We make orthoses and sell them through orthopaedic workshops, which measure the wearer and then fit and service the device. Some of their clients have a paralysed hand on a working arm. We want a powered hand orthosis with a separate control unit for them.

1. Volume: 100 a year, made to measure. Reference wearer, left side: 89 mm across the knuckles, wrist 61 x 40 mm, forearm 81 x 78 mm at 175 mm behind the wrist.
2. All five digits open and close; thumb, index and middle finger move separately. Fingers bend at least 70 degrees at the knuckle and 75 at the middle joint. Thumb and index meet in a pinch. The wrist is held still.
3. It holds a 0.5 kg bottle or jar. The empty hand closes within 4 s.
4. Life: 200 closings a day for three years.
5. At most 950 g in all and 750 g on the arm. Nothing on the forearm stands more than 35 mm off the skin.
6. The control unit, plugged in, fits a belt bag of 180 x 110 x 45 mm inside.
7. Supply: 7.4 V nominal, which our safety file covers; 2.5 h of use at 4 W average. It charges within 8 h, and the wearer can never be connected to the charger.
8. The wearer commands it with whichever muscle still works, and picks grips with the other hand.
9. It goes on with the other hand alone. If power fails, the hand comes out the same way.
10. Dry use, 5 to 35 °C.
11. Workshops adjust and service it with hand tools.
12. Making cost under EUR 2,800; tooling under EUR 15,000 in all.
13. We have a small machine shop, a sewing room and an assembly bench. Our suppliers cover sheet metal, castings, plastic and rubber moulding, printing in plastic and metal, and electronics.

The designer's answer:

**What a closing hand asks of its back**

1. **Length comes first.** The finger's axis lies 10 mm under the mechanism's base line. At 90° of knuckle and 95° of middle joint, that line grows by 10 × 1.57 + 10 × 1.66 = 32 mm. Anything on the back must grow as much, or it drags its finger stall along the skin.

2. **Grip.** A 0.5 kg bottle weighs 4.9 N. Held between thumb and fingers at a friction of 0.8, it needs 4.9 / (2 × 0.8) = 3.1 N from the thumb.

**Pushing from the back, with the motors on the forearm**

3. **Push wires, not palm tendons.** A tendon only pulls, so each digit would need two, one of them between palm and object. A wire on the back that pushes to close and pulls to open leaves the palm free. The price is that it must be guided everywhere.

4. **Motors on the forearm.** A finger drive for 55 mm of stroke is 121.5 mm long with its motor, and the plate on the back of the hand is about 80 mm. So the drives lie side by side on the forearm. One rigid splint spans the fixed wrist, and the wires' path keeps its length.

5. **Four drives for five digits.** The little finger rides in a second pocket of the ring finger's stall. A fifth drive would land on the little finger's flank, on which the arm leans with the thumb up.

**A spine that lengthens as it bends**

6. **Curved hooks instead of hinge pins.** A pin in the belly would add no length there. At each gap, one segment instead has two hooks and the next a tongue, all curved about a centre below both, which run in tracks of the other segment. A gap opens only by tilting.
   - Knuckle: five gaps (three in the thumb) of up to 18° about the finger's own axis.
   - Middle joint: three gaps (two in the thumb) of up to 32° about a line 5.5 mm above that axis, since narrow segments have no room for a longer draw.
   - A slider in the long segment gives the last 9 mm. Together: 15.7 + 7.5 + 9 = 32 mm.
   - A 1 mm spring pin in each tongue meets the hooks and ends the tilt.

7. **Stranded nickel-titanium wire.** In a narrow gap at full bend the wire runs at a radius of about 11.5 mm. A solid 1.2 mm wire would strain by 0.6 / 11.5 = 5.2 %. A strand of seven 0.4 mm filaments strains by 0.2 / 11.5 = 1.7 %. Two strands run side by side in each spine.

8. **Silicone toward the skin.** A strip under the segments leaves no gap open to the finger and draws the spine shut. It is moulded in short lengths and bonded end to end, so one pad shape serves 14 places. The length under the slider, modelled in 35 Shore A like the rest, must be of 20, about 0.7 against 1.4 MPa, so that it takes half the force to stretch.

**Force and speed from a 12 mm motor**

9. **Coarse screw.** The 35 mm height limit points to N20 gear motors. A 1 mm lead would lock itself, but at 310 rpm it gives 5.2 mm/s, or more than 10 s for the ring finger's 54.8 mm. A four-start Tr 4 x 4 gives 20.7 mm/s and 2.6 s.

10. **What each digit gets.** 2π × 55 N mm / 4 mm × 0.7 × 0.88 = 53 N, rated 50 and limited to about 58.

| Digit | Wire stroke | Drive travel |
|---|---|---|
| Thumb | 33.8 mm | 34 mm |
| Index | 49.0 mm | 55 mm |
| Middle | 53.3 mm | 55 mm |
| Ring and little | 54.8 mm | 55 mm |

   The wires lie 17 mm from the knuckle's axis: 50 × 0.017 = 0.85 N m. I estimate 0.5 N m after track friction, and 3 to 4 N at the finger pad after the wires' own. A 623 ball bearing takes the thrust both ways.

11. **No tilting load on the thread.** The wires push 6.3 mm under the screw: 50 × 6.3 = 315 N mm. The brass nut block takes this on a guide 16.5 mm long, as 19 N at each end. The bronze sleeve nut rocks on two trunnions, so the thread sees none of it. The wires are bonded in a keel that runs in a tunnel with a 0.9 mm slit, from which a 1.2 mm wire cannot buckle.

**Holding the hand, with one hand free**

12. **Dial, lace and straps.** A perforated palm support hinges at the little finger's edge. A ratchet dial on the back draws it shut by a lace. Two 25 mm loop-tape straps with hook tabs hold the forearm. Each can be worked by the other hand.

13. **Power loss.** Friction in gear motor, screw and tracks keeps a digit where it stops. The wearer opens dial and straps and slips out of the stalls; a digit must not be forced open. Bent fingers hardly slip out of bent stalls, so the hand could stay clamped to a rail or a hot cup. Each screw needs a clutch to its gear motor that the other hand opens without tools, so that the freed digit can be pushed open; the drives may grow longer, which moves the driver board behind them toward the elbow.

**Power and signals**

14. **Battery off the arm.** Two 18500 cells hold 7.4 × 1.7 = 12.6 Wh, or 3.1 h at 4 W. They sit in the control unit with charger and 4.3 inch touch screen. One socket takes either the arm's lead or the charger's, so never both. It faces into a notch of the case, where the plug stays within the case's length and width. The main switch cuts all drives.

15. **Leads.** A driver board lies under the hood's tail. Each drive has one plug for its motor and its foil potentiometer. No electrical lead crosses a finger joint. A four-core lead of 1.2 m reaches the belt. The muscle sensor hangs on 0.6 m of lead and sticks on with three electrodes.

**Making 100 sets**

- **Splint, hood, palm support, edge clip, spine parts, drive housings and lids, lead clamp, case: PA12, powder printed.** The splint changes with each wearer. The spine alone has eight printed shapes, six of them with curved tracks; at EUR 5,000 a mould they would cost EUR 40,000, against an aim of 15,000. Powder must be able to leave, so the splint's channels are open at both ends.
- **Strip and stalls: silicone, press moulded.** The pads' beads end in lips that strip off the mould. Stalls are peeled from a core.
- **Palm pad: pressed neoprene. Splint liner: felt, stretched and trimmed. Straps: tape, cut and sewn. Circuit boards: from an electronics supplier.**
- **Nut block milled, coupling and wire anchor turned, in brass.**
- **Stall plate (stainless) and motor plate (aluminium): laser cut and tumbled.**
- **Bought:** motors, lead screws with nuts, bearings, potentiometers, two-bore tubes, nickel-titanium strand, dial, sensor, screen, battery, switch, connectors, cable grommet, spring plungers, spring pins, screws and inserts.

**Assembly and service**

1. Melt the inserts into the splint.
2. Join each spine from the tip back and press in its pins. Add anchor, cap, strip, stall, stall plate and anchor screw.
3. Build each screw with nut, bearing, coupling and motor, and lay it into its housing on the splint.
4. Thread the tubes into the splint's channels. Seat each root and fit its screw. Thread the wires, and fix them in nuts and tips.
5. Screw down the drive lids, three M2 screws each.
6. Glue in the liner. Fit driver board, leads, dial, edge clip, palm support and straps.
7. Fit the hood with four screws. No lead is fixed to it, so it lifts off for service.
8. Build the control unit.

The anchor screw is reached through a hole in the stall's floor, so a workshop can set wire length with the splint on the arm and the finger out of its stall.

**Check against the brief**

- Digits and wrist: met; four drives and one rigid splint.
- Bend: to be tested under power, on a paralysed finger and before release. Knuckles allow 80 to 90° and middle joints 85 to 95°, but the strip resists the slider's last 3 mm most. A paralysed finger cannot help there, and 75° already takes 5.5 × 1.31 = 7.2 mm of slider. So the strip under the slider must be of softer silicone; the wires can pull it shut. The same test must show that the slider does not run ahead of the finger.
- Pinch: to be tested with the thumb in its new place; in the present one it is expected at about half stroke.
- 0.5 kg: not met, and to be tested with the thumb in its new place. The thumb's 3 to 4 N barely covers 3.1 N, and it presses beside the fingers rather than opposite them, so a smooth bottle can slip. The thumb must sit opposite the fingers and get a slower, stronger gear motor; its 33.8 / 20.7 = 1.6 s leaves time.
- 4 s: to be tested; 2.6 s at free speed, but the strip slows the end of the stroke.
- Life: not met, and to be tested with larger hooks and finer wire filaments. 219,000 closings and openings are about 320 motor hours. The printed hooks' roots, at an estimated 23 MPa, are near what PA12 bears in fatigue. They must grow in height, the thumb's for its higher push too, as the finger strips nearly touch and leave no width; this may raise the wires and lengthen the drives. The wires' filaments swing from 0 to 1.7 % strain at each closing, which nickel-titanium is unlikely to bear so often, so they must be finer. The motors' supplier must confirm the 320 hours, or their exchange be planned.
- Mass: 860 g in all, about 610 g on the arm, both estimated; to be weighed with the clutches, the thumb's new motor and the larger hooks, for which 90 g are left.
- Height off the skin: met as drawn; about 31 mm (hood 25, splint 4, liner 2). The clutches' handles may add 4 mm at most.
- Belt bag: met; 160 x 95 x 38 mm.
- Run time: met by calculation with a new pack, 3.1 h. Below 80 % of its capacity, through age or cold, it falls short; the cells' data at 5 °C and an exchange interval are to be worked out. Charging: about 6.5 h at 0.3 A, to be tested.
- Separation from the charger: met by the single socket.
- Muscle command, picking grips on the touch screen and fitting with one hand: to be tested on wearers. Release with one hand: not met from a closed grip; once the clutches are in, the force to push the digits open is to be tested.
- Dry use: met without seals; temperature to be tested.
- Hand tools: met for adjusting and opening it, with hex keys. New stalls or wires also need adhesive.
- Cost: not costed; the parts and the nine moulds for pads and stalls need quotes before release. Printing without moulds, one finger drive used three times, small stock motors and repeated pads serve it. Stall and palm pad moulds for further hand sizes count against the tooling aim.

Other weak spots stay open: the silicone bond at each root needs a pull test, and a longer bond if it fails; a straight, empty spine bears only about 15 N backward at its end, so the buyer is to be asked what push it meets in use, and the hooks sized for that.

**Open points, not yet in the model that follows**

- Clutches, thumb, hook roots, finer filaments in the wires and the softer strip under the slider: they hold up its release. To be worked out are the clutches' length and their handles through the hood; the thumb's root, wire channel and gear motor; and the hooks' height together with that of the wires.

design.py (build123d, millimetres) builds the pieces and their assembly, and ends with product, the parts list, where each made piece names the folder of its shop programs. Its other words: bodies: what moves as one, the first standing still; joins: how the copies of a body hold; joints: a tree, each at 0 in the pose drawn; stops: copies that meet at the end of a range; couples: gears, screws, belts and cables; springs: their two ends; cables: drawn only; order: each copy with the way it comes from, and how far; show: about six seconds of the product at work; stands: false if it is held, hung or bolted down; mounted: what a wall, door or bench holds; yearly: how many are made in a year; spec: the ratings, loads, sizes and flows of such a product; drives: what moves each axis; tools: tool points with their payload. Part 1 of 3:

FILE: design.py
"""Powered hand orthosis for a left hand, with its control unit. Fingers toward -x, thumb toward +y."""

import math
from bisect import bisect
from functools import cache
from itertools import accumulate
from typing import NamedTuple

from build123d import *


FIT = 0.25  # between printed pieces that move on each other
MIN, MID, MAX = Align.MIN, Align.CENTER, Align.MAX
UP, DOWN, AHEAD, BACK = (0, 0, 1), (0, 0, -1), (1, 0, 0), (-1, 0, 0)

# Spines. Each link has x toward the fingertip, z away from the skin, and its origin on its rear face, near the silicone strip.
STRIP, FINGER_Z = 2, -10  # the segments' underside, and the axis of the wearer's finger
WIRE_Z, WIRE_Y, WIRE_D, WIRE_BORE = 7, 0.65, 1.2, 1.5  # nickel-titanium strand, 7 x 0.4
SEAM, EDGE = 0.05, 0.6  # each end face stands back by SEAM
BOSS_R, COLLAR_R, COLLAR_Z, SOCKET_Z, SOCKET_LOW, SOCKET_FLOOR, LEAD_IN = 2.8, 5.4, 7.1, 7.3, 6.35, 0.95, 0.3
TONGUE_Y, HOOK_Y, HOOK_TOP, TRACK_PLAY, TRACK_BED = 2, 3.2, 5.2, 0.2, 0.1  # half widths of the tongue and of its pin's way, their top at the seam, the play beside and under them
HOOK_PIN_D, HOOK_PIN_L, HOOK_PIN_Z, HOOK_PIN_FREE, HOOK_PIN_ENTRY = 1, 6, 3.9, 0.4, 0.25  # its slot is that much wider, for the unpressed pin; it goes in with the gap open by up to that share
WIDE_L, NARROW_L, LONG_L, SLIDER_L, TIP_L = 7.5, 7, 18.5, 2, 14
FINGER_CAP = [(0, 0.97, 0.98), (3, 0.9, 1), (6, 0.76, 1), (9, 0.56, 0.96), (11.5, 0.33, 0.82), (13, 0.12, 0.55)]  # x, and its share of the tip's height and width
THUMB_CAP = [(0, 0.95, 0.93), (1.4, 0.85, 0.78)]
SLIDE, SLIDE_PLAY, SOLE_L, STEM_L, HEEL_L, TOE_L = 9, 0.2, 4, 11, 14.3, 16.6  # the slider's stroke, and how far its sole, stem, heel and toe reach back
STEM_R, STEM_LOW, HEEL_Y, BELLY_Y, BELLY_LOW, BELLY_H, TIP_BELLY = 4, 0.6, 3.1, 6.5, -1, 4.4, (4.9, 6.8)  # the tip's belly ends on a slant
SOLE_Y, TOE_RAMP = 3, (1, 1.7)  # the sole's half width, beside which the stem lies on two ledges; height and length of the toe's lead-in
STOP_PIN_X, STOP_PIN_Z, STOP_PIN_D, STOP_PIN_L = LONG_L - 5, 2.9, 1.5, 12
WING_L, WING_T, WING_Z, WING_HOLE, WING_SPAN, BARB, STUD_X = 5.6, 1, 2, 1.2, 2.8, 0.8, 1.2
BEAD, PAD_PARTING = 0.9, 1.5  # silicone round a wing, and the height at which it is widest
PAD_PLAY, PAD_HOLLOW, PAD_LOW, PAD_HEM = 0.1, -2.4, -2.5, -1  # its play round a belly, its underside in the middle, and its lower edges on the finger and on the back of the hand
PAD_LAP, LONG_LAP = 0.15, 1.2  # what each end of a pad, and the long pad's front end, gives to the seam
CLEAT_L, TAIL_L, TAIL_W = (WIDE_L + WING_L) / 2, 10, 20  # the root's belly is a cleat, behind which the strip's tail lies
ROOT_RING, ROOT_L, ROOT_R, ROOT_TAIL_R, SPIGOT_W, SPIGOT_H, SPIGOT_L = 6.5, 28, 5.2, 3, 5, 3.4, 3
LUG_X, LUG_Y, LUG_R, LUG_Z, LUG_T, LUG_SINK, LUG_BLEND, LUG_NECK = -24, 7.7, 4.2, 5, 4, 1.8, 2, 4.5
ANCHOR_X, ANCHOR_L, ANCHOR_D, ANCHOR_SCREW_L = 7.2, 5, 8, 6
ANCHOR_SCREW = Plane((ANCHOR_X + ANCHOR_L / 2, 0, WIRE_Z - WIRE_D / 2 - ANCHOR_SCREW_L), x_dir=AHEAD, z_dir=DOWN)  # under its head
STALL_PLATE_L, STALL_PLATE_W, STALL_PLATE_T, STALL_PLATE_R, STALL_PLATE_OFF, STALL_PLATE_HOLE = 7.6, 11, 0.6, 1.5, 1.2, 2.7
CAP_PEG_Y, CAP_PEG_Z, CAP_PEG_D, CAP_PEG_L, CAP_PEG_PLAY, TIP_SEAM = 3.2, 5, 1.5, 1.3, 0.3, 0.5
CLAMP_BORE, CLAMP_Y, CLAMP_OFF = 3, WIRE_D / 2, 0.7  # clamped, the wires lie side by side against the far wall of their bore


class Size(NamedTuple):
    """The section of a segment: radius of its back, half widths at shoulder and waist, and between the lips of the silicone; radius of its end edges; the silicone's lower edge."""
    back: float
    shoulder: float
    waist: float
    lip: float
    edge: float
    skirt: float


class Gap(NamedTuple):
    """A joint that opens as it tilts: the pitch of its segments, the height it turns about, and the tilt at which its hooks meet the pin.
    Then the underside of hooks and tongue at the seam, the angle that they reach round the centre, and the pin's angle behind the seam."""
    pitch: float
    centre: float
    stop: float
    low: float
    sweep: float
    pin: float


WIDE, NARROW = Size(7.2, 8.4, 7, 8.1, EDGE, PAD_HEM), Size(6.75, 6.8, 5.9, 6.7, EDGE / 2, PAD_LOW)
# The wide gaps turn about the finger's own axis. The narrow ones have no room for so long a draw, and the slider gives the rest.
KNUCKLE, MIDDLE = Gap(WIDE_L, FINGER_Z, 18, 1, 24.5, 12), Gap(NARROW_L, -4.5, 32, 1.5, 39, 17)


class Digit(NamedTuple):
    """Where a spine starts and heads, its short segments, its full bend at knuckle and middle joint, and how far it is closed."""
    at: tuple
    heading: float
    dip: float
    roll: float
    wide: int
    narrow: int
    knuckle: float
    middle: float
    closed: float


DIGITS = {
    "thumb": Digit((-29.5, 33.5, 48.5), 34, 27, 76, 2, 1, 50, 64, 0.25),
    "index": Digit((-61, 13.3, 72.2), 6.5, 1.5, -4.5, 4, 2, 80, 85, 0.12),
    "middle": Digit((-61.5, -9.7, 73), 5.5, 2.5, -3, 4, 2, 85, 95, 0.05),
    "ring": Digit((-59.5, -33, 71.7), 0, 1, 4, 4, 2, 90, 95, 0.05),
}  # the rolls keep the closing stalls apart, and the thumb's keeps it under the palm support
# Stalls, in the tip's frame: rows of x, y0, y1, z0, z1
STALL_WALL, STALL_DOME, STALL_PARTING = 1.5, 13, -10.5
STALLS = {
    "thumb": [(-5, -11, 11, -21, 1.5), (8, -11, 11, -22, 1.5), (24, -11, 11, -22, 3), (42, -10, 10, -18, 2)],
    "index": [(-8, -11, 12, -21.5, 1.5), (10, -10, 12, -21, 1.5), (25, -9, 12.5, -19, 1.5), (44, -7, 12.5, -18, 0)],
    "middle": [(-8, -11, 12, -21.5, 1.5), (10, -11, 11.5, -21, 1.5), (35, -10, 11.5, -19, 1.5), (66, -8, 11, -17, 1)],
    "ring": [(-8, -14, 8.5, -21.5, 1.5), (10, -14, 8, -21, 1.5), (32, -15, 5.5, -19, 1.5), (61, -17, -1, -17, 1)],
}
LITTLE_STALL = [(-15, 9.8, 26.5, -25, -2.5), (-4, 8.5, 25, -24, -2), (16, 1.5, 20, -21, -1), (37, -4, 16, -17, -1)]

# Splint, round the wearer's hand and forearm: rows of x, y0, y1, z0, z1, fullness, wall on the back. Heights
HAND = [(-86, -58, 36, 41, 79, 2.8, 7), (-62, -61, 38, 39, 82, 2.8, 9), (-48, -59, 33, 38, 84, 2.8, 12), (-30, -55, 30, 35, 85.5, 2.7, 14),
        (-14, -54, 25, 32, 84.8, 2.6, 11.5), (2, -56, 19, 28, 82, 2.4, 8.5), (22, -57.5, 14, 25, 79.2, 2.3, 6.8)]
FOREARM = [(20, -58, 15, 24, 80, 2.3, 6.5), (224, -68, 26, -10.5, 83, 2.3, 3)]
SPLINT_WALL, PAD_T, PAD_GLUE = 3.2, 2, 0.02
LINER = {"hand": (HAND, (-48.5, 19.5), 40, 61), "forearm": (FOREARM, (22.5, 167), 40, 46), "elbow": (FOREARM, (167.3, 197), -17, 46)}  # rows, ends, y of the thumb's side, lower edge
PLATE_FRONT = [(-44, -63), (-50, -54), (-54.5, -42), (-55, -20), (-56, 0), (-55, 17), (-55, 24), (-58, 28.5)]
HORN_X = -62  # where the palm support meets the splint
PLATE_EDGE, LEDGE_L, LEDGE_H = 57, 7, 7  # the plate's lower edge, and the horn's ledge under it
SPLINT_EDGE = [(-90, PLATE_EDGE), (-18, PLATE_EDGE), (0, 50), (12, 38), (62, 34), (118, 25), (190, 25), (203, 44), (230, 44)]  # seen from the side
THUMB_SEAT = [(-46, -3, 3, 3, 8), (-40, -6, 8, 0, 9.5), (-33, -8, 12, -5, 9), (-24, -9, 15, -7, 8.5), (-14, -9, 16, -8, 9), (-7, -8, 14, -7, 7)]
CHANNEL_D, TUBE_D, TUBE_BORE, TUBE_Y, TUBE_SECTIONS, RIB_D = 4, 3.6, 1.3, 0.8, 18, 7
RIBS, RIB_LIFT = (6.6, 6.9, 7, 7.4, 7, 3), 1  # the ridges over the channels, which fade toward the roots
THUMB_BOW, THUMB_LEADS = [(30, 10.5, 71.5), (19, 15, 73.5)], (12.5, 11.5)  # control points that keep the thumb's channel to a radius of 28 and more
CHANNELS = {"index": [(20, -4.5, 77), (-2, 2, 76)], "middle": [(20, -22, 77.5), (-2, -17, 78.5)], "ring": [(20, -38, 75.5), (-2, -34, 76.5)]}
NOSE_GUARD, LUG_RAMP, LACE_NOTCH = 8, 3, 2.6
LOOP_Y, LOOP_BAR, LOOP_POST, STRAP_W, STRAP_T, STRAP_SAG = (-63.5, 21), 5, 4, 25, 1.5, 12
STRAP_SLOPE, STRAP_BOW, STRAP_LAP, STRAP_PULL, TAB_T, TAB_TURN, TAB_END = 25, 40, 12, 16, 1, 15, 2
STRAPS = {"wrist": (35, 31), "forearm": (135, STRAP_SAG + TAB_T + STRAP_T)}  # x of the front edge, and height of the bars
LOOPS = {"wrist": [(-54, 38, 19), (11.5, 38, 32)], "forearm": [(-62, 28, 134), (19.5, 28, 134)]}  # y and z at the splint, x of the front post
DIAL = Plane((1, 9.5, 79.5), z_dir=(0.2, 0.5, 0.85), x_dir=(1, -0.4, 0))
DIAL_D, DIAL_BASE_D, DIAL_BASE_H, DIAL_H, DIAL_COLLAR_D, DIAL_SINK, DIAL_BLEND, SPOOL_D = 26, 25, 5.5, 12, 28.5, 1.5, 2, 16
LACE_D, LACE_Z, LACE = 0.8, 3.1, [(-23, 22, 78.5), (-32, 24.3, 73.2), (-46, 28.5, 69), (HORN_X, 34.5, 67)]

# Hood: rows round the forearm of angle from the thumb's side, x of front and rear rim, height at three stations, length of the rear shoulder
HOOD = [(-14, 22, 160, 3, 4, 4, 36), (-7, 19, 165, 11, 16, 17, 36), (8, 18, 168, 17, 24, 25, 36), (28, 18, 169, 20, 23.5, 25, 34), (48, 19, 169, 21, 23, 24, 27),
        (64, 20, 176, 21, 23, 23.5, 26), (78, 21, 190, 21, 23, 23.5, 32), (90, 21, 205, 21, 23, 23.5, 32), (104, 22, 212, 21, 23, 23.5, 27), (120, 22, 215, 21, 22.5, 23.5, 25),
        (140, 23, 210, 21, 19.5, 22, 27), (160, 24, 203, 15, 9, 17, 30), (176, 25, 198, 11, 5, 15, 28), (187, 26, 195, 8, 4, 13, 26), (194, 29, 189, 3, 3, 4, 30)]
HOOD_STATIONS, HOOD_SHOULDER, HOOD_WALL = (45, 137, 175), 25, 2
HOOD_SCREWS = [(24, 40, 0.4, 0), (26, 107, 0.4, 0), (163.5, 44, 3.6, 75), (209.5, 118, 3.6, 75)]  # x, angle, height, and lean toward the elbow
HOOD_BOSS_D, HOOD_BOSS_T = 7, 2
TRAY_RIM = [(10, 71.5), (25, 71.5), (42, 63), (180, 51)]  # under this line the thumb's side of the hood belongs to the splint
LEAD_D, SENSOR_LEAD_D, LEAD_OUT = 4, 1.6, Plane((174, -70, 32))  # where the leads leave under the hood's tail
BUSH_D, BUSH_GRIP, BUSH_RIM, BUSH_TAIL, BUSH_SQUEEZE = 6.5, 6, 8, 8, 0.2
GRIP_X, GRIP_SCREWS, GRIP_SENSOR, GRIP_T, GRIP_SEAT = (-9, 12), (-6, 9), 5.3, 4.8, 2  # the leads' clamp, about LEAD_OUT
LEAD_COIL, SENSOR_COIL = (64, -24, 68, 41, 3.5), (191, -40, 29, 29, 3)
PLUG_D, PLUG_L = 12, 36

# Palm support and the clip that carries its hinge
PALM = [(HORN_X - 0.1, 41), (-72, 38), (-79, 28), (-81, 10), (-79, -20), (-75, -44), (-69, -55), (-52, -64), (-20, -62), (-12, -50), (-20, -22), (-45, 3), (-65, 13), (-72, 21), (-69, 28), (HORN_X - 0.1, 29)]
PALM_TOP, PALM_BOW, PALM_OPENS = 55, [(-48, 55.5), (-60, 53), (-71, 48), (-84, 46)], 60
PALM_HOLE, PALM_FIRST, PALM_STEP, PALM_PITCH = 3.2, (-57.8, -53), (-2.6, 4.6), 8
PALM_PAD = [(-75, 13), (-77.5, 0), (-76, -22), (-72, -41), (-65, -51.5), (-54, -54.5), (-42, -49.5), (-30, -46), (-25, -36), (-28, -22), (-48, -1), (-66, 9)]
PALM_PAD_T = 1.5
HINGE_Y, HINGE_Z, PIN_D, PIN_L, KNUCKLE_D, KNUCKLE_L, EAR_ROOM = -61.5, 57, 2, 24, 6, 13, 13
CLIP_X, CLIP_L, CLIP_FLAT = -35, 30, 8.5
CLIP_SEAT, CLIP = (Plane((CLIP_X, y, z), x_dir=along, z_dir=(0, -0.8, 0.6)) for y, z, along in ((-53.5, 70, (1, 0, 0)), (-46, 77.5, (0, -0.6, -0.8))))
CLIP_ROWS = [(-3.5, -6, 8, 0.5, 3, 3), (-2, -8.5, 11, -1, 4.8, 3.5), (3, -11, 13.5, -2, 6.5, 4), (10, -13, 15, -2, 7, 4), (18, -15, 15.5, -3, 6.5, 4),
             (25.5, -15.5, 15.5, -4.5, 5, 4), (29.5, -14.5, 14.5, -3, 3, 4), (31, -13, 13, -1, 1, 4)]
RAIL_W, RAIL_H, RAIL_L, RAIL_FLARE, RAIL_PLAY = 7, 1.8, 22, 1.2, 0.2
DETENT, TONGUE_L, TONGUE_W, TONGUE_T, TONGUE_GAP = 1, 11, 3, 1.2, 0.6

# Drives. Each has x toward the wrist, z away from the arm, and its origin under its nose
DRIVE_AT = {"thumb": (48, 28, 0.5), "index": (37.5, 63, 1.5), "middle": (37.5, 96, 1.5), "ring": (37.5, 129, 1.5)}  # x, angle, and how deep the nose is sunk
TRAVEL = {"thumb": 34, "index": 55, "middle": 55, "ring": 55}
DRIVE_W, DRIVE_H, DRIVE_FLOOR, DRIVE_LIFT, GREASE_PITCH = 16, 14.05, 1.3, 0.5, 9
NOSE, NOSE_W, LID_T, AXIS_Z, PUSH_Z = 6, 14, 1.5, 9, 2.7  # the wires lie right under the screw
NOSE_SCREW, EAR_Y, EAR_D, LID_SINK = (-3, 4.4), -8.8, 5.6, 0.55
THREAD_D, THREAD_LEAD, JOURNAL_D, FLAT, SLEEVE_D, SLEEVE_L, SLEEVE_PLAY = 4, 4, 3, 0.5, 6, 7, 0.04  # lead screw Tr 4 x 4 (P1), with its sleeve nut
SLEEVE_ROCK, TRUNNION_X, TRUNNION_D, TRUNNION_L, TRUNNION_PLAY = 0.4, -3.2, 1.5, 4, 0.2  # the sleeve nut rocks on two pins, in a seat that is so much higher than wide
NUT_L, NUT_W, NUT_LOW, NUT_HIGH, NUT_BORE, NUT_PLAY, NUT_END = 11, 12.6, 5.2, 13, 4.4, 0.2, 0.5
KEEL_W, KEEL_H, KEEL_AHEAD, KEEL_WEB, KEEL_BORE = 4.4, 2.4, 5.5, 0.5, 1.3  # the nut's keel, in which the wires are bonded as far apart as the tube's bores
TUNNEL_START, TUNNEL_END, TUNNEL_WALL = KEEL_AHEAD + 9, -8, 1.2  # the wires' tunnel starts this far ahead of the drawn-back nut, and ends at this x
TUNNEL_RAMP_L, TUNNEL_RAMP_H = 2, 0.6  # leads the keel's nose under the roof when the wires pull on it
WIPER_X, WIPER_Y, WIPER_D, WIPER_L, FOIL_X, FOIL_T, FOIL_W, FOIL_SPARE = -9, 4.1, 2.5, 6, -12, 0.5, 5, 6
LID_RIB_Y, LID_RIB_H, LID_GUIDE_W = (-3.5, 3), 1.5, 2.5
BEARING_D, BEARING_W, BEARING_RING, SHOULDER, SEAT_PLAY = 10, 4, 5.2, 1.5, 0.1  # 623
# From here back, x counts from the bearing's front face, but the grub screws' from the coupling's
COUPLING_X, COUPLING_L, COUPLING_D, COUPLING_NOSE, GRUB_X = -BEARING_W, 13.5, 8, 2, (-4.5, -10.5)
SCREW_TIP, SCREW_END, THREAD_START, NOTCH_W = -1, -11.5, 5.2, 2.4  # but the tip's counts from the nose
DRIVE_END, PLATE_X, PLATE_T, PLATE_W, PLATE_H, PLATE_R, PLATE_BORE, PLATE_HOLE = -22.5, -19.5, 1.5, 14.2, 10, 1, 4.2, 1.8
MOTOR_D, MOTOR_H, MOTOR_L, GEARBOX_L, MOTOR_SHAFT, MOTOR_BOSS, MOTOR_HOLES, MOTOR_TAP = 12, 10, 26, 9, 9, 4, 9, 2  # N20

# Electronics on the arm
BOARD_T, BOARD_HOLE, POST_D = 1.6, 2.2, 5.5
DRIVER_AT, DRIVER_L, DRIVER_W, DRIVER_LIFT, DRIVER_HOLES = (181, 120), 44, 46, 2.5, [(18.5, 19.5), (18.5, -19.5), (-18.5, 13), (-18.5, -13)]
DRIVER_PLUGS = {**{digit: (11.5, 11 * (k - 1.5)) for k, digit in enumerate(DIGITS)}, "sensor": (18.3, 0), "lead": (-17.5, 0)}
GH_TOP, GH_PITCH, XH_TOP, XH_PITCH = BOARD_T + 4.3, 1.25, BOARD_T + 7, 2.5  # JST plugs
HARNESS, CORE_D = [(152, 46, 13), (152, 63, 17), (162, 78, 13.5), (165, 94, 14.5), (166, 110, 14.5)], 1.2  # its way round the arm: x, angle, height
SNAP_PITCH, SNAP_D, SNAP_H, SNAP_BORE, SENSOR_RIM, SENSOR_H = 25, 10, 3, 3.9, 7, 5  # for 24 mm electrodes with 4 mm studs

# Control unit: its outline as x, y and corner radius
UNIT = Pos(-148.7, -36.2, 0)
UNIT_OUTLINE = [(-62, 42.5, 5), (-49, 42.5, 30), (-29, 47.5, 50), (29, 47.5, 50), (59.5, 40, 9), (60.5, 18, 25), (64.5, 7, 20), (64.5, -7, 20), (60.5, -18, 25), (59.5, -40, 9),
                (29, -47.5, 50), (-32, -47.5, 50), (-53, -41, 40), (-94.5, -41, 17), (-94.5, -16, 5), (-79, -16, 14), (-66.5, -7, 11)]
UNIT_H, UNIT_SEAM, UNIT_WALL, UNIT_EDGE, UNIT_LIP, BEZEL = 38, 28, 2.2, 2.5, 1.5, 3  # heights
WINDOW_L, WINDOW_W, SCREEN_L, SCREEN_W, SCREEN_H = 98, 55, 105.5, 67.2, 5  # 4.3 inch panel
UNIT_SCREWS, UNIT_BOSS_D = [(x, y) for x in (-30, 30) for y in (-40, 40)], 8
SOCKET, SOCKET_D, SOCKET_H, SOCKET_THREAD, SOCKET_WALL = Plane((-84, -13.8, 18.5), x_dir=(1, 0, 0), z_dir=(0, 1, 0)), 15, 7.5, 10, 5  # M10 x 0.75 panel socket
SOCKET_PINS, SOCKET_TAIL = PolarLocations(2.5, 5, start_angle=90).local_locations, 15
BATTERY_X, BATTERY = 14, (38, 54, 19)
CONTROL_X, CONTROL_Z, CONTROL_L, CONTROL_W, CONTROL_HOLES = -34, 7, 44, 64, [(x, y) for x in (-18.5, 18.5) for y in (-28.5, 28.5)]
CONTROL_PLUGS = {"battery": (17, -14), "switch": (17, 14), "lead": (-17, -2), "charger": (-17, -17), "screen": (-17, 14)}
SWITCH, SWITCH_L, SWITCH_W, SWITCH_DEEP = Plane((61.5, 27, 16), x_dir=(0, 1, 0), z_dir=(1, 0, 0)), 13.6, 8.6, 11


def section(x, y0, y1, z0, z1, n):
    """The outline across X at x, y0 to y1 wide and z0 to z1 high. n: 2 an ellipse, 3 full, 6 nearly square."""
    y, z, edges = (y0 + y1) / 2, (z0 + z1) / 2, []
    for high in (z1 - z, z0 - z):
        turns = [k * math.pi / 200 for k in range(201)]
        fine = [Vector(x, y + (y1 - y) * math.copysign(abs(math.cos(t)) ** (2 / n), math.cos(t)), z + high * round(math.sin(t), 9) ** (2 / n)) for t in turns]
        run = [0, *accumulate((b - a).length for a, b in zip(fine, fine[1:]))]
        spots = [(bisect(run, s := run[-1] * k / 8) - 1, s) for k in range(1, 8)]
        points = [fine[0], *(fine[i] + (fine[i + 1] - fine[i]) * ((s - run[i]) / (run[i + 1] - run[i])) for i, s in spots), fine[-1]]
        ways = [Vector(0, 0, way * high).normalized() * (run[-1] / 8) for way in (1, -1)]
        edges.append(Edge.make_spline(points, ways, parameters=list(range(9)), scale=False))
    return Wire(edges)


def hermite(t, h, a, b, p, q):
    """The cubic from a with slope p to b with slope q, over a step h."""
    return (1 + 2 * t) * (1 - t) ** 2 * a + t * (1 - t) ** 2 * h * p + t * t * (3 - 2 * t) * b + t * t * (t - 1) * h * q


def even(rows, count):
    """Rows at even steps, on curves that pass through the given ones and never overshoot them."""
    steps = [math.hypot(b[0] - a[0], max(abs(v - u) for u, v in zip(a[1:5], b[1:5]))) for a, b in zip(rows, rows[1:])]
    rates = [[(v - u) / h for u, v in zip(a, b)] for a, b, h in zip(rows, rows[1:], steps)]
    slopes = [rates[0], *([2 * p * q / (p + q) if p * q > 0 else 0 for p, q in zip(a, b)] for a, b in zip(rates, rates[1:])), rates[-1]]
    out = []
    for i in range(count):
        s, k = i * sum(steps) / (count - 1), 0
        while k < len(steps) - 1 and s > steps[k]:
            s, k = s - steps[k], k + 1
        t, h = s / steps[k], steps[k]
        out.append([hermite(t, h, *column) for column in zip(rows[k], rows[k + 1], slopes[k], slopes[k + 1])])
    return out


def thimble(rows, wall=0, past=0):
    """A finger's shape along X, with a domed end. With wall: the room inside it, which runs on past the mouth."""
    start, end, depth = rows[0][0] - past, rows[-1][0] - wall, STALL_DOME - wall
    count = round((end - depth - start) / 6)
    stations = [(start + (end - depth - start) * k / count, 1) for k in range(count)]
    stations += [(end - depth + depth * math.sin(math.radians(a)), math.cos(math.radians(a))) for a in (0, 20, 38, 54, 68, 78, 85)]
    wires = []
    for x, f in stations:
        y0, y1, z0, z1 = (eased(x, [row[0] for row in rows], [row[k] for row in rows]) for k in range(1, 5))
        y, z, wide, high = (y0 + y1) / 2, (z0 + z1) / 2, ((y1 - y0) / 2 - wall) * f, ((z1 - z0) / 2 - wall) * f
        wires.append(section(x, y - wide, y + wide, z - high, z + high, 2.3))
    return Solid.make_loft(wires)


def across(x, y=0, z=0):
    """The plane square to X through that point."""
    return Plane((x, y, z), x_dir=(0, 1, 0), z_dir=(1, 0, 0))


def rod(plane, d, length):
    """A cylinder that stands on the plane, or hangs under it if its length is negative."""
    return Solid.make_cylinder(d / 2, abs(length), plane.offset(min(length, 0)))


def block(x0, x1, y0, y1, z0, z1):
    return Solid.make_box(abs(x1 - x0), abs(y1 - y0), abs(z1 - z0), Plane((min(x0, x1), min(y0, y1), min(z0, z1))))


def cut(*shapes):
    add(list(shapes), mode=Mode.SUBTRACT)


def spot(place, x=0, y=0, z=0):
    return (place * Pos(x, y, z)).position


def way(place, x=0, y=0, z=0):
    return spot(place, x, y, z) - place.position


def moved(plane, x=0, y=0, z=0):
    """The same plane, with its origin at that point of it."""
    return Plane(plane.location * Pos(x, y, z))


def eased(x, xs, values):
    """A value between stations, on a curve that never overshoots them."""
    rates = [(v - u) / (b - a) for a, b, u, v in zip(xs, xs[1:], values, values[1:])]
    slopes = [rates[0], *(2 * p * q / (p + q) if p * q > 0 else 0 for p, q in zip(rates, rates[1:])), 0]
    if x <= xs[0] or x >= xs[-1]:
        return values[-1] if x > xs[0] else values[0] + slopes[0] * (x - xs[0])
    k = bisect(xs, x) - 1
    h = xs[k + 1] - xs[k]
    return hermite((x - xs[k]) / h, h, values[k], values[k + 1], slopes[k], slopes[k + 1])


def prism(plane, length, curve, corners=()):
    """A smooth curve, closed by straight lines through the corners, drawn out square to the plane."""
    with BuildPart() as solid:
        with BuildSketch(plane):
            with BuildLine():
                Spline(*curve)
                Polyline(curve[-1], *corners, curve[0])
            make_face()
        extrude(amount=length, dir=plane.z_dir)
    return solid.part


def insert_hole(plane, thread, length):
    """For a heat-set insert, down from the plane."""
    return rod(plane.offset(0.5), thread + 1, -length - 1.5)


# ---------------------------------------------------------------- spines
class Link(NamedTuple):
    kind: str
    place: Location
    length: float
    gap: Gap | None  # behind it; none where it slides
    bend: float  # of that gap, when the digit is closed


def tilt(gap, angle):
    return Pos(0, 0, gap.centre) * Rot(0, angle, 0) * Pos(0, 0, -gap.centre)


def draw(digit):
    """How far the slider must come out for the closed finger to keep its length."""
    return min((MIDDLE.centre - FINGER_Z) * math.radians(DIGITS[digit].middle), SLIDE)


@cache
def chain(digit):
    """The links of a spine, from root to tip."""
    d = DIGITS[digit]
    place = Pos(d.at) * Rot(0, 0, 180 - d.heading) * Rot(0, d.dip, 0) * Rot(d.roll, 0, 0)
    knuckle, middle = (KNUCKLE, d.knuckle / (d.wide + 1)), (MIDDLE, d.middle / (d.narrow + 1))
    links = [Link("Root", place, 0, None, 0)]
    for kind, length, gap, bend in [*[("Wide segment", WIDE_L, *knuckle)] * d.wide, ("Long segment", LONG_L, *knuckle), ("Slider", SLIDER_L, None, 0),
                                    *[("Narrow segment", NARROW_L, *middle)] * d.narrow, ("Tip", TIP_L, *middle)]:
        place = place * Pos(links[-1].length, 0, 0) * (tilt(gap, bend * d.closed) if gap else Pos(draw(digit) * d.closed, 0, 0))
        links.append(Link(kind, place, length, gap, bend))
    return links


def stroke(digit):
    """The wire that closes a digit from straight."""
    return draw(digit) + sum((WIRE_Z - link.gap.centre) * math.radians(link.bend) for link in chain(digit) if link.gap)


def arch(size, x, high=1, wide=1):
    """A segment's section at x: round back, thick shoulders, a waist above the wings."""
    crown = size.back * math.sqrt(0.5)
    half = [(size.waist, STRIP), (size.shoulder, WIRE_Z - 0.5), ((size.shoulder + size.back) / 2 * 0.92, WIRE_Z + size.back * 0.4), (crown, WIRE_Z + crown)]
    points = [(y * wide, STRIP + (z - STRIP) * high) for y, z in (*half, (0, WIRE_Z + size.back), *[(-y, z) for y, z in half[::-1]])]
    with BuildSketch(across(x)) as outline:
        with BuildLine():
            Spline(*points)
            Line(points[-1], points[0])
        make_face()
    return outline.sketch.face()


def ease(part, size, *ends):
    """Rounds the back's edge on the end faces at these x."""
    fillet([e for x in ends for e in part.edges().filter_by(GeomType.LINE, reverse=True) if abs(e.center().X - x) < 0.01 and e.length > 20], size.edge)


def passage(x0, x1):
    """The figure-of-eight way of the two wires."""
    return [rod(across(x0, side * WIRE_Y, WIRE_Z), WIRE_BORE, x1 - x0) for side in (1, -1)]


def vault(x, r, centre, low):
    """A section at x with a round top and straight sides."""
    with BuildSketch(across(x, 0, centre)) as outline:
        Circle(r)
        Rectangle(2 * r, 2 * r, align=(MID, MAX), mode=Mode.SUBTRACT)
        Rectangle(2 * r, centre - low, align=(MID, MAX))
    return outline.sketch.face()


def turn(gap, z, length):
    """The angle of that length round a gap's centre, at height z."""
    return math.degrees(length / (z - gap.centre))


def runner(gap, y0, y1, z0, z1, start, end):
    """A bar that is curved about a gap's centre from one angle to the other, and has this section at the seam."""
    with BuildPart() as bar:
        with BuildSketch(Plane(tilt(gap, start) * across(0).location)):
            with Locations((y0, z0)):
                Rectangle(y1 - y0, z1 - z0, align=(MIN, MIN))
        revolve(axis=Axis((0, 0, gap.centre), (0, 1, 0)), revolution_arc=end - start)
    return bar.part


def track(gap, y0, y1, way):
    """The room for a hook (way 1) or a tongue (way -1). They slide on its floor while the wires push, and under its roof while they pull."""
    end, nose = gap.sweep + turn(gap, HOOK_TOP, TRACK_PLAY), (HOOK_TOP - gap.centre) * math.sin(math.radians(gap.sweep)) + TRACK_PLAY
    return runner(gap, y0, y1, gap.low - TRACK_BED, HOOK_TOP + FIT, *sorted((0, way * end))) & block(-nose, nose, y0, y1, BELLY_LOW, WIRE_Z)


def pin_seat(gap):
    """The middle of the pin in a tongue, with z along it."""
    return Plane(tilt(gap, -gap.pin) * Pos(0, 0, HOOK_PIN_Z) * Rot(-90, 0, 0))


def pin_room(gap, play=0):
    """What the hooks leave free for the pin of the next gap."""
    start = gap.pitch + pin_seat(gap).origin.X - HOOK_PIN_D / 2 - FIT + play
    return block(start, gap.pitch, -HOOK_Y - TRACK_PLAY + play, HOOK_Y + TRACK_PLAY - play, BELLY_LOW, HOOK_TOP + 1)


def collar_end(gap, grow=0):
    """All behind the collar's end, which slants from its lower edge up to the roof."""
    roof, low = gap.pitch - SOCKET_FLOOR - FIT + grow, SOCKET_LOW + FIT - grow
    with BuildPart() as behind:
        with BuildSketch(Plane.XZ):
            Polygon((-1, low), (roof - 1.7, low), (roof, COLLAR_Z + COLLAR_R - 1), (roof, 15), (-1, 15), align=None)
        extrude(amount=10, both=True)
    return behind.part


@cache
def collar(gap):
    """The roof over a gap and the two hooks under it, all curved about its centre. It starts at x = 0."""
    with BuildPart() as hooks:
        add(runner(gap, TONGUE_Y + TRACK_PLAY, COLLAR_R, gap.low, HOOK_TOP, -1, gap.sweep))
        cut(pin_room(gap))
        chamfer(edges().filter_by(Axis.Y, reverse=True).group_by(Axis.X)[-1], LEAD_IN)
        mirror(about=Plane.XZ)
    with BuildPart() as roof:
        revolve(vault(0, COLLAR_R, COLLAR_Z, SOCKET_LOW), Axis((0, 0, gap.centre), (0, 1, 0)), 45)
        add(collar_end(gap), mode=Mode.INTERSECT)
        extrude(vault(0, COLLAR_R, COLLAR_Z, SOCKET_LOW + FIT), SLIDER_L - SEAM, dir=BACK)
        extrude(vault(-SLIDER_L, BOSS_R + FIT, WIRE_Z, 0), gap.pitch + SLIDER_L, dir=AHEAD, mode=Mode.SUBTRACT)
        add(hooks.part)
    return roof.part


@cache
def hollow(gap):
    """Behind x = 0: the track of the next link's tongue, the way of its pin's ends as far as the hooks, and the slot through which that pin is pressed in."""
    r, half = HOOK_PIN_D / 2, TONGUE_Y + TRACK_PLAY
    start, stop = -gap.pin - turn(gap, HOOK_PIN_Z, HOOK_PIN_D + TRACK_PLAY), gap.stop - gap.pin + turn(gap, HOOK_PIN_Z, r)
    with BuildPart() as room:
        with BuildSketch(Plane.XZ):
            with BuildLine():
                entry = CenterArc((0, gap.centre), HOOK_PIN_Z - gap.centre, 90 + gap.pin, -HOOK_PIN_ENTRY * gap.stop)
            SlotArc(entry, HOOK_PIN_D + HOOK_PIN_FREE)
        extrude(amount=-WIDE.waist - WING_SPAN)
        add([track(gap, -half, half, -1), runner(gap, -HOOK_Y, HOOK_Y, HOOK_PIN_Z - r - TRACK_PLAY, HOOK_TOP + FIT, start, stop)])
    return room.part


@cache
def socket(gap):
    """The socket round the boss that guides the wires, and under it the tracks of the two hooks."""
    with BuildPart() as tracks:
        add(track(gap, TONGUE_Y, COLLAR_R + FIT, 1))
        cut(pin_room(gap, TRACK_PLAY))
        mirror(about=Plane.XZ)
    with BuildPart() as room:
        extrude(vault(-1, COLLAR_R + FIT, SOCKET_Z, SOCKET_LOW), gap.pitch + 1, dir=AHEAD)
        add(collar_end(gap, FIT), mode=Mode.INTERSECT)
        extrude(vault(-1, BOSS_R, WIRE_Z, 0), gap.pitch + 1, dir=AHEAD, mode=Mode.SUBTRACT)
        add(tracks.part)
    return room.part


@cache
def tongue(gap):
    """Reaches back between the hooks into the link behind. As each link has its nose in a track of the other, the gap opens only by turning about its centre."""
    with BuildPart() as neck:
        add(runner(gap, -TONGUE_Y, TONGUE_Y, gap.low, HOOK_TOP, -gap.sweep, 1))
        chamfer(edges().filter_by(Axis.Y, reverse=True).group_by(Axis.X)[0], LEAD_IN)
        cut(rod(pin_seat(gap).offset(-HOOK_PIN_L / 2), HOOK_PIN_D, HOOK_PIN_L))
    return neck.part


@cache
def wings(size):
    """Two wings about x = 0, each with openings and a barb for the silicone."""
    with BuildPart() as wing:
        with BuildSketch(across(-WING_L / 2, size.waist, WING_Z)):
            Polygon((-0.6, 0), (WING_SPAN, 0), (WING_SPAN, WING_T + BARB / 2), (WING_SPAN - BARB, WING_T + BARB / 2), (WING_SPAN - BARB, WING_T), (-0.6, WING_T), align=None)
        extrude(amount=WING_L)
        cut(*[rod(Plane((x, stud_y(size), 0)), WING_HOLE, 5) for x in (-STUD_X, STUD_X)])
        mirror(about=Plane.XZ)
    return wing.part


def stud_y(size):
    return size.waist + WING_SPAN / 2


def belly(length):
    """It lies in the strip's trough, and its sides thicken the socket's wall up to the strip's lips."""
    return block(SEAM, length - SEAM, -BELLY_Y, BELLY_Y, BELLY_LOW, BELLY_H)


def short_segment(size, gap):
    """Belly and deck hold its tongue and its hooks from below and above."""
    front = Pos(gap.pitch, 0, 0)
    with BuildPart() as segment:
        extrude(arch(size, SEAM), gap.pitch - 2 * SEAM, dir=AHEAD)
        ease(segment, size, SEAM, gap.pitch - SEAM)
        add([Pos(gap.pitch / 2, 0, 0) * wings(size), belly(gap.pitch), front * collar(gap)])
        cut(socket(gap), front * hollow(gap), *passage(-1, gap.pitch))
        add(tongue(gap))
    return segment.part


@cache
def make_wide_segment():
    return short_segment(WIDE, KNUCKLE)


@cache
def make_narrow_segment():
    return short_segment(NARROW, MIDDLE)


@cache
def stem(play=0):
    """The slider behind its ring, or with play the room for it: a sole under the tongue's track, a stem round the wires, and a heel and toe that run on between the hooks."""
    with BuildPart() as guide:
        extrude(vault(SEAM, STEM_R + play, WIRE_Z, STEM_LOW - play), STEM_L + play, dir=BACK)
        add(block(-SOLE_L - play, SEAM, -SOLE_Y - play, SOLE_Y + play, BELLY_LOW, STEM_LOW))
        add([block(-length - play, 0, -half - play, half + play, STEM_LOW - play, HOOK_TOP + play) for length, half in ((HEEL_L, HEEL_Y), (TOE_L, TONGUE_Y))])
    return guide.part


@cache
def make_long_segment():
    """Narrows from the knuckle's section to the finger's. The slider runs in its bore, and on the floor of its belly, which goes on to the mouth as two ledges."""
    neck = LONG_L - WING_L
    with BuildPart() as segment:
        extrude(arch(WIDE, SEAM), WIDE_L - SEAM, dir=AHEAD)
        loft([arch(WIDE, WIDE_L), arch(NARROW, neck)])
        extrude(arch(NARROW, neck), LONG_L - neck - SEAM, dir=AHEAD)
        ease(segment, WIDE, SEAM)
        ease(segment, NARROW, LONG_L - SEAM)
        add([Pos(WIDE_L / 2, 0, 0) * wings(WIDE), belly(LONG_L)])
        cut(socket(KNUCKLE), Pos(LONG_L, 0, 0) * stem(SLIDE_PLAY), *passage(-1, LONG_L))
        cut(rod(Plane((STOP_PIN_X, -WIDE.shoulder, STOP_PIN_Z), z_dir=(0, 1, 0)), STOP_PIN_D, 2 * WIDE.shoulder))
        add(tongue(KNUCKLE))
    return segment.part


@cache
def make_slider():
    """Lets the spine grow longer over the middle joint. Heel and toe stay in their guide when the closed end of its slot meets the stop pin."""
    front, pin = Pos(SLIDER_L, 0, 0), STOP_PIN_X - LONG_L
    with BuildPart() as slider:
        add(stem())
        toe = slider.faces().sort_by(Axis.X)[0]
        chamfer(toe.edges().sort_by(Axis.Z)[-1], *TOE_RAMP, reference=toe)
        chamfer(slider.edges().group_by(Axis.X)[0].sort_by(Axis.Z)[0], LEAD_IN)
        with BuildSketch(Plane.XZ):
            with Locations((pin - (SLIDE + STOP_PIN_D) / 2 + (STOP_PIN_D + FIT) / 2, STOP_PIN_Z)):
                SlotOverall(SLIDE + STOP_PIN_D + FIT, STOP_PIN_D + 2 * SLIDE_PLAY)
        extrude(amount=STEM_R, both=True, mode=Mode.SUBTRACT)
        extrude(arch(NARROW, SEAM), SLIDER_L - 2 * SEAM, dir=AHEAD)
        start, span = SLIDER_L - NARROW_L / 2 + STUD_X + WING_HOLE / 2 + 0.1, NARROW.waist + WING_SPAN  # short wings, behind which the pad's studs stand
        add([belly(SLIDER_L), front * collar(MIDDLE), block(start, SLIDER_L - SEAM, -span, span, WING_Z, WING_Z + WING_T + BARB / 2)])
        cut(front * hollow(MIDDLE), *passage(-STEM_L, SLIDER_L))
    return slider.part


@cache
def make_root():
    """A ring with the first collar, a belly and wings that anchor the strip, and a tapered tail with spigot and screw lug."""
    tail = -ROOT_RING - ROOT_L
    with BuildPart() as root:
        extrude(arch(WIDE, -ROOT_RING), ROOT_RING - SEAM, dir=AHEAD)
        fillet([e for e in root.edges().group_by(Axis.X)[0] if e.length > 20], 2.5)
        ease(root, WIDE, -SEAM)
        add([collar(KNUCKLE), Pos(-WIDE_L / 2, 0, 0) * wings(WIDE), block(-CLEAT_L, -SEAM, -BELLY_Y, BELLY_Y, BELLY_LOW, BELLY_H)])
        add(Solid.make_cone(ROOT_TAIL_R, ROOT_R, ROOT_L, across(tail, 0, WIRE_Z)))
        with BuildSketch(across(tail, 0, WIRE_Z)):
            SlotOverall(SPIGOT_W, SPIGOT_H)
        extrude(amount=-SPIGOT_L)
        chamfer(root.edges().group_by(Axis.X)[0], 0.3)
        extrude(lug_plan(), LUG_T, dir=UP)
        with Locations((LUG_X, LUG_Y, LUG_Z + LUG_T)):
            CounterBoreHole(1.45, 2.6, LUG_SINK)
        cut(hollow(KNUCKLE), *passage(tail - SPIGOT_L, 0))
    return root.part


def lug_plan():
    """The root's lug from above; it blends into the tail on both sides."""
    sweep = LUG_R + LUG_BLEND
    with BuildSketch(Plane.XY.offset(LUG_Z)) as plan:
        with Locations((LUG_X, LUG_Y)):
            Circle(LUG_R)
            Rectangle(2 * LUG_R, LUG_Y, align=(MID, MAX))
        with Locations((LUG_X, 0)):
            Rectangle(2 * sweep, LUG_NECK, align=(MID, MIN))
        with Locations(*[(LUG_X + side * sweep, LUG_NECK) for side in (1, -1)]):
            Circle(LUG_BLEND, mode=Mode.SUBTRACT)
    return plan.sketch.face()


def tip_belly(play=0):
    """The floor of the last hooks' tracks, or with play its room in the stall."""
    foot, top = (x + play for x in TIP_BELLY)
    with BuildPart() as floor:
        with BuildSketch(Plane.XZ):
            Polygon((SEAM, BELLY_LOW - play), (foot, BELLY_LOW - play), (top, STRIP), (SEAM, STRIP), align=None)
        extrude(amount=BELLY_Y + play, both=True)
    return floor.part


@cache
def make_tip():
    with BuildPart() as tip:
        extrude(arch(NARROW, SEAM), TIP_L - 2 * SEAM, dir=(1, 0, 0))
        ease(tip, NARROW, SEAM, TIP_L - SEAM)
        add([*[Pos(x, 0, 0) * wings(NARROW) for x in (NARROW_L / 2, TIP_L - NARROW_L / 2)], block(SEAM, NARROW_L, -BELLY_Y, BELLY_Y, STRIP, BELLY_H), tip_belly()])
        cut(socket(MIDDLE), *passage(-1, TIP_L))
        with BuildSketch(across(TIP_L, 0, CAP_PEG_Z)):  # a hole and a slot for the cap's pegs
            with Locations((CAP_PEG_Y, 0)):
                Circle(CAP_PEG_D / 2)
            with Locations((-CAP_PEG_Y, 0)):
                SlotOverall(CAP_PEG_D + 2 * CAP_PEG_PLAY, CAP_PEG_D)
        extrude(amount=ANCHOR_X + ANCHOR_L - TIP_L, mode=Mode.SUBTRACT)
        add(tongue(MIDDLE))
        pocket, axis = ANCHOR_D / 2 + 0.2, WIRE_Z - CLAMP_OFF  # for the wire anchor, open toward the finger
        cut(rod(across(ANCHOR_X - 0.1, 0, axis), 2 * pocket, ANCHOR_L + 0.2), block(ANCHOR_X - 0.1, ANCHOR_X + ANCHOR_L + 0.1, -pocket, pocket, 0, axis))
        cut(*[rod(across(0, side * (NARROW.shoulder + TIP_SEAM / 5), WIRE_Z - 0.5), TIP_SEAM, TIP_L) for side in (1, -1)])  # a seam along each flank
    return tip.part


def cap(rows):
    """Covers the ends of the wires. Two pegs locate it on the tip."""
    with BuildPart() as cover:
        loft([arch(NARROW, SEAM + x, high, wide) for x, high, wide in rows])
        add([rod(across(SEAM, side * CAP_PEG_Y, CAP_PEG_Z), CAP_PEG_D - CAP_PEG_PLAY, -CAP_PEG_L) for side in (1, -1)])
    return cover.part


@cache
def make_finger_cap():
    return cap(FINGER_CAP)


@cache
def make_thumb_cap():
    return cap(THUMB_CAP)


@cache
def make_wire_anchor():
    """A collar along Z whose button-head screw pinches both wires."""
    with BuildPart() as anchor:
        Cylinder(ANCHOR_D / 2, ANCHOR_L, align=(MID, MID, MIN))
        chamfer(anchor.edges().filter_by(GeomType.CIRCLE), 0.3)
        Hole(CLAMP_BORE / 2)
        cut(rod(across(0, 0, ANCHOR_L / 2), 2.5, ANCHOR_D))
    return anchor.part

@cache
def make_stall_plate():
    """Lies under the anchor screw's head, which is at its origin, and clamps the stall's roof to the tip."""
    with BuildPart() as plate:
        with BuildSketch():
            with Locations((STALL_PLATE_OFF, 0)):
                RectangleRounded(STALL_PLATE_L, STALL_PLATE_W, STALL_PLATE_R)
            Circle(STALL_PLATE_HOLE / 2, mode=Mode.SUBTRACT)
        extrude(amount=STALL_PLATE_T)
    return plate.part


def ribbon(size, x, trough=True):
    """The strip's section: an underside that lies on the back of the hand or finger, a trough for the bellies, and on each side a bead that reaches over the wing."""
    tip, top, lip, drop = size.waist + WING_SPAN, WING_Z + WING_T + BARB / 2, size.lip, size.skirt - PAD_HOLLOW
    hem = (tip - 0.3, size.skirt)
    under = [hem, *[(hem[0] * share, PAD_HOLLOW + drop * share ** 2.5) for share in (0.75, 0.4)]]
    with BuildSketch(across(x)) as outline:
        with BuildLine():
            Spline(*under, (0, PAD_HOLLOW), *[(-u, v) for u, v in under[::-1]])
            Line((-tip, STRIP), (tip, STRIP))
            for s in (1, -1):
                flank = [hem, (tip + BEAD - 0.3, size.skirt + 1), (tip + BEAD, max(0.5, size.skirt + 2)), (tip + BEAD, top - 0.4), (tip - 0.2, top + BEAD), (lip, top + BEAD)]
                Spline(*[(s * y, z) for y, z in flank])
                Polyline((s * lip, top + BEAD), (s * lip, top), (s * tip, top), (s * tip, STRIP))
        make_face()
        if trough:
            with Locations((0, STRIP)):
                Rectangle(2 * (BELLY_Y + PAD_PLAY), STRIP - BELLY_LOW + PAD_PLAY, align=(MID, MAX), mode=Mode.SUBTRACT)
    return outline.sketch.face()


def studs(size, *xs):
    """They stand in the wings' openings."""
    return [rod(Plane((x, side * stud_y(size), STRIP - 0.5)), WING_HOLE - 0.1, WING_T + 0.5) for x in xs for side in (1, -1)]


# Here it is moulded in lengths, which are bonded end to end with silicone adhesive (0.4 MPa at full bend)
def hinge_pad(size, length):
    """The length of the strip that bends and stretches under one gap, from the middle of a segment to the middle of the next."""
    with BuildPart() as pad:
        extrude(ribbon(size, -length / 2 - PAD_LAP), length + 2 * PAD_LAP, dir=AHEAD)
        add(studs(size, STUD_X - length / 2, length / 2 - STUD_X))
    return pad.part


@cache
def make_wide_pad():
    return hinge_pad(WIDE, WIDE_L)


@cache
def make_narrow_pad():
    return hinge_pad(NARROW, NARROW_L)


@cache
def make_root_pad():
    """The strip's first length, which takes its pull. Silicone adhesive bonds it to the primed rear 4 mm of the root's belly and wings (0.15 MPa), and its thick tail bears behind them."""
    cleat = -CLEAT_L - PAD_PLAY
    with BuildPart() as pad:
        extrude(ribbon(WIDE, -TAIL_L, trough=False), TAIL_L + cleat, dir=AHEAD)
        with BuildSketch(Plane.XY.offset(STRIP - FIT)):
            RectangleRounded(2 * TAIL_L, TAIL_W, 2)
        extrude(amount=-5, mode=Mode.INTERSECT)
        extrude(ribbon(WIDE, cleat), WIDE_L / 2 + PAD_LAP - cleat, dir=AHEAD)
        add(studs(WIDE, WIDE_L / 2 - STUD_X))
    return pad.part


@cache
def make_long_pad():
    """The length of the strip under the long segment. It is held at both ends only, and stretches over the slider."""
    start, end = WIDE_L / 2, LONG_L + SLIDER_L - NARROW_L / 2
    with BuildPart() as pad:
        loft([ribbon(WIDE, start - PAD_LAP), ribbon(WIDE, WIDE_L + 1), ribbon(NARROW, LONG_L - WING_L + 1), ribbon(NARROW, end + LONG_LAP)], ruled=True)
        add(studs(WIDE, start + STUD_X))
    return pad.part


@cache
def stall_strip(digit):
    """The end of the strip, which is the stall's roof under the tip."""
    start, end = NARROW_L / 2 - PAD_LAP, TIP_L + (2.5 if digit == "thumb" else 7)
    with BuildPart() as strip:
        extrude(ribbon(NARROW, start, trough=False), end - start, dir=(1, 0, 0))
        with BuildSketch(Plane.XY.offset(-5)):
            with Locations((end, 0)):
                RectangleRounded(2 * end, 2 * (NARROW.waist + WING_SPAN + 2), 4, align=(MAX, MID))
        extrude(amount=12, mode=Mode.INTERSECT)
    return strip.part


@cache
def stall_rooms(digit):
    """The rooms for the fingers in a stall, with the recess in which the plate and the screw's head lie clear of the skin."""
    with BuildPart() as room:
        add(thimble(STALLS[digit], STALL_WALL, 1))
        cut(stall_strip(digit))
        with BuildSketch(ANCHOR_SCREW.offset(-STALL_PLATE_T)):
            with Locations((STALL_PLATE_OFF, 0)):
                RectangleRounded(STALL_PLATE_L + 0.2, STALL_PLATE_W + 0.2, STALL_PLATE_R)
        extrude(amount=8)
    return [room.part, *[thimble(LITTLE_STALL, STALL_WALL, 1)] * (digit == "ring")]


@cache
def stall_outside(digit):
    """A stall before it is hollowed: the finger's shape, and the end of the strip with its beads."""
    start, mouth = NARROW_L / 2 - PAD_LAP, STALLS[digit][0][0]
    with BuildPart() as stall:
        add(thimble(STALLS[digit]))
        with BuildSketch(Plane.XZ):
            Polygon((start, 5), (start, PAD_LOW - 0.7), (0, PAD_LOW - 0.7), (mouth - 1, -9), (mouth - 1, 5), align=None)
        extrude(amount=20, both=True, mode=Mode.SUBTRACT)
        if digit == "ring":
            add(thimble(LITTLE_STALL))
        add(stall_strip(digit))
        if digit != "thumb":  # the bed under the cap
            add(block(TIP_L, TIP_L + FINGER_CAP[-1][0], -3.5, 3.5, 0.2, STRIP))
        add(studs(NARROW, NARROW_L / 2 + STUD_X, *(TIP_L - NARROW_L / 2 + x for x in (-STUD_X, STUD_X))))
        cut(tip_belly(PAD_PLAY))
        cut(rod(ANCHOR_SCREW.offset(-2), STALL_PLATE_HOLE, 30))  # for the anchor screw, and in the floor for its key
    return stall.part


def finger_stall(digit):
    with BuildPart() as stall:
        add(stall_outside(digit))
        cut(*stall_rooms(digit))
    return stall.part


@cache
def make_thumb_stall():
    return finger_stall("thumb")


@cache
def make_index_stall():
    return finger_stall("index")


@cache
def make_middle_stall():
    return finger_stall("middle")


@cache
def make_ring_stall():
    """With a second pocket, which takes the little finger along."""
    return finger_stall("ring")


# ---------------------------------------------------------------- splint and hood
def arm_row(x):
    a, b = FOREARM
    return [u + (v - u) * (x - a[0]) / (b[0] - a[0]) for u, v in zip(a, b)]


def skin(x, angle, height=0):
    """A point over the splint's forearm part; the angle counts from the thumb's side over the back."""
    _, y0, y1, z0, z1, n, _ = arm_row(x)
    c, s = math.cos(math.radians(angle)), math.sin(math.radians(angle))
    r = (abs(2 * c / (y1 - y0)) ** n + abs(2 * s / (z1 - z0)) ** n) ** (-1 / n) + height
    return Vector(x, (y0 + y1) / 2 + r * c, (z0 + z1) / 2 + r * s)


def seat(x, angle, height=0, rise=0, length=50):
    """The plane that touches the forearm part there, with x toward the wrist, lifted by height, and by rise more that length back."""
    along = skin(x, angle) - skin(x + length, angle, rise)
    up = (skin(x, angle + 1) - skin(x, angle - 1)).cross(-along).normalized()
    return Plane(skin(x, angle) + up * height, x_dir=along, z_dir=up)


def nut_home(travel):
    """The nut's front face with the finger straight."""
    return -NOSE - NUT_END - travel


def bearing_x(travel):
    return nut_home(travel) - NUT_L - NUT_END - SHOULDER


def drive_length(travel):
    return -bearing_x(travel) - DRIVE_END


def drive_screws(travel):
    """One in the nose, one in an ear beside the bearing, and one halfway."""
    ear = bearing_x(travel) - BEARING_W / 2
    return [NOSE_SCREW, (ear / 2, EAR_Y), (ear, EAR_Y)]


def drive_seat(digit):
    x, angle, sink = DRIVE_AT[digit]
    return seat(x, angle, -sink, sink + DRIVE_LIFT, drive_length(TRAVEL[digit]))


def limb(rows, inside=None, grow=0, past=0):
    """The splint's outer shape through the rows, or with inside the room within its wall and that much more."""
    rows = even(rows, 16) if len(rows) > 2 else [arm_row(rows[0][0] - past), arm_row(rows[1][0] + past)]
    wires = []
    for x, y0, y1, z0, z1, n, back in rows:
        side, back = (-grow, -grow) if inside is None else (SPLINT_WALL + inside, back + inside)
        wires.append(section(x, y0 + side, y1 - side, z0 + side, z1 - back, n))
    return Solid.make_loft(wires)


@cache
def channel(digit):
    """The wires' way from a drive's nose to the spigot of its root."""
    drive, root = drive_seat(digit).location, chain(digit)[0].place
    start, end = spot(drive, 0, 0, PUSH_Z), spot(root, -ROOT_RING - ROOT_L - SPIGOT_L, 0, WIRE_Z)
    if digit == "thumb":
        return Edge.make_bezier(start, start + way(drive, THUMB_LEADS[0]), *THUMB_BOW, end - way(root, THUMB_LEADS[1]), end)
    return Edge.make_spline([Vector(p) for p in (start, *CHANNELS[digit], end)], [way(drive, 1), way(root, 1)])


def piped(path, *ds, start=0.0, end=1.0):
    """A round body along part of a path; its diameter runs through ds."""
    steps = [k / 14 for k in range(15)]
    planes = [Plane(path @ (start + (end - start) * t), z_dir=path % (start + (end - start) * t), x_dir=(path % (start + (end - start) * t)).cross(Vector(0, 0, 1))) for t in steps]
    width = lambda t: eased(t, [k / (len(ds) - 1) for k in range(len(ds))], ds) if ds[1:] else ds[0]
    return Solid.make_loft([Wire.make_circle(width(t) / 2, plane) for t, plane in zip(steps, planes)])


def lace_way():
    return Edge.make_spline([Vector(p) for p in LACE])


def lace_notch():
    """Across the seam of splint and horn, where the lace is threaded."""
    return rod(Plane(LACE[-1]), LACE_NOTCH, 10)


def lug_recess(play=0.2):
    """The lug slides back in it as the spigot goes home; ahead of that it runs out in a ramp."""
    rear, side = LUG_X - LUG_R - play, LUG_Y + LUG_R + play
    with BuildPart() as recess:
        with BuildSketch(Plane.XY.offset(LUG_Z)):
            Polygon((0, 0), (0, side), (rear, side), (rear, LUG_NECK), (rear - LUG_NECK / 2, 0), align=None)
            fillet(vertices().sort_by_distance((rear, side, 0))[0], LUG_R + play)
        extrude(amount=10)
        split(bisect_by=Plane((LUG_X + LUG_R + SPIGOT_L + 1.6, 0, LUG_Z), z_dir=(-LUG_T, 0, LUG_RAMP)))
    return recess.part


@cache
def root_seat():
    """What a root needs in the plate: a groove, a mortise for its spigot, and a recess for its lug to slide in."""
    tail = -ROOT_RING - ROOT_L
    with BuildPart() as room:
        add(Solid.make_cone(ROOT_TAIL_R + 0.2, ROOT_R + 0.2, ROOT_L + 0.1, across(tail - 0.1, 0, WIRE_Z)))
        with BuildSketch(Plane.XY.offset(WIRE_Z)):
            half = [(-ROOT_RING, ROOT_R + FIT), (tail - 0.1, ROOT_TAIL_R + FIT)]
            Polygon(*half, *[(x, -y) for x, y in half[::-1]], align=None)
        extrude(amount=10)
        with BuildSketch(across(tail, 0, WIRE_Z)):
            SlotOverall(SPIGOT_W + 0.3, SPIGOT_H + 0.3)
        extrude(amount=-SPIGOT_L - 0.2)
        add(lug_recess())
        add([block(-CLEAT_L - FIT, 10, -12.5, 12.5, -12, 18), block(-TAIL_L - FIT, 0, -TAIL_W / 2 - FIT, TAIL_W / 2 + FIT, -12, STRIP)])
        add(rod(Plane((LUG_X, LUG_Y, LUG_Z)), 3.5, -4.8))
    return room.part


@cache
def drive_recess(travel):
    """A drive's bed, with the holes for its inserts."""
    with BuildPart() as bed:
        with BuildSketch():
            with Locations((0.1, 0)):
                Rectangle(drive_length(travel) + 1, DRIVE_W + 0.4, align=(MAX, MID))
            with Locations(*drive_screws(travel)[1:]):
                Circle(EAR_D / 2 + 0.2)
                Rectangle(EAR_D + 0.4, EAR_D / 2, align=(MID, MIN))
        extrude(amount=12)
        add([insert_hole(Plane((x, y, 0)), 2, 8) for x, y in drive_screws(travel)])
    return bed.part


def rail(grow=0):
    """The dovetail that the edge clip slides on."""
    foot, head = RAIL_W / 2 + grow, RAIL_W / 2 + RAIL_FLARE + grow
    with BuildPart() as dovetail:
        with BuildSketch(Plane(CLIP_SEAT.location * across(-RAIL_L / 2 - (CLIP_L if grow else 0)).location)):
            Polygon((-foot, -0.1), (foot, -0.1), (head, RAIL_H - 0.4), (head, RAIL_H + grow), (-head, RAIL_H + grow), (-head, RAIL_H - 0.4), align=None)
        extrude(amount=RAIL_L + (CLIP_L if grow else 0))
    return dovetail.part


def detent(grow=0):
    """The barb on the rail's tongue that holds the clip."""
    with BuildPart() as barb:
        with BuildSketch(Plane(CLIP_SEAT.location * Pos(-RAIL_L / 2, 0, RAIL_H) * Rot(90, 0, 0))):
            Polygon((1 - grow, -0.5), (5, -0.5), (5, grow), (1.8, DETENT + grow), (1 - grow, DETENT + grow), align=None)
        extrude(amount=TONGUE_W / 2 + grow, both=True)
    return barb.part


def tongue_gap():
    """The room beside and under the tongue, which lets its barb dip as the clip slides on."""
    start, end, half = -RAIL_L / 2, TONGUE_L - RAIL_L / 2, TONGUE_W / 2
    with BuildPart() as gap:
        add(block(start - TONGUE_GAP, end, -half - TONGUE_GAP, half + TONGUE_GAP, RAIL_H - 2 * TONGUE_T, RAIL_H + 1))
        cut(block(start, end, -half, half, RAIL_H - TONGUE_T, RAIL_H + 1))
    return gap.part
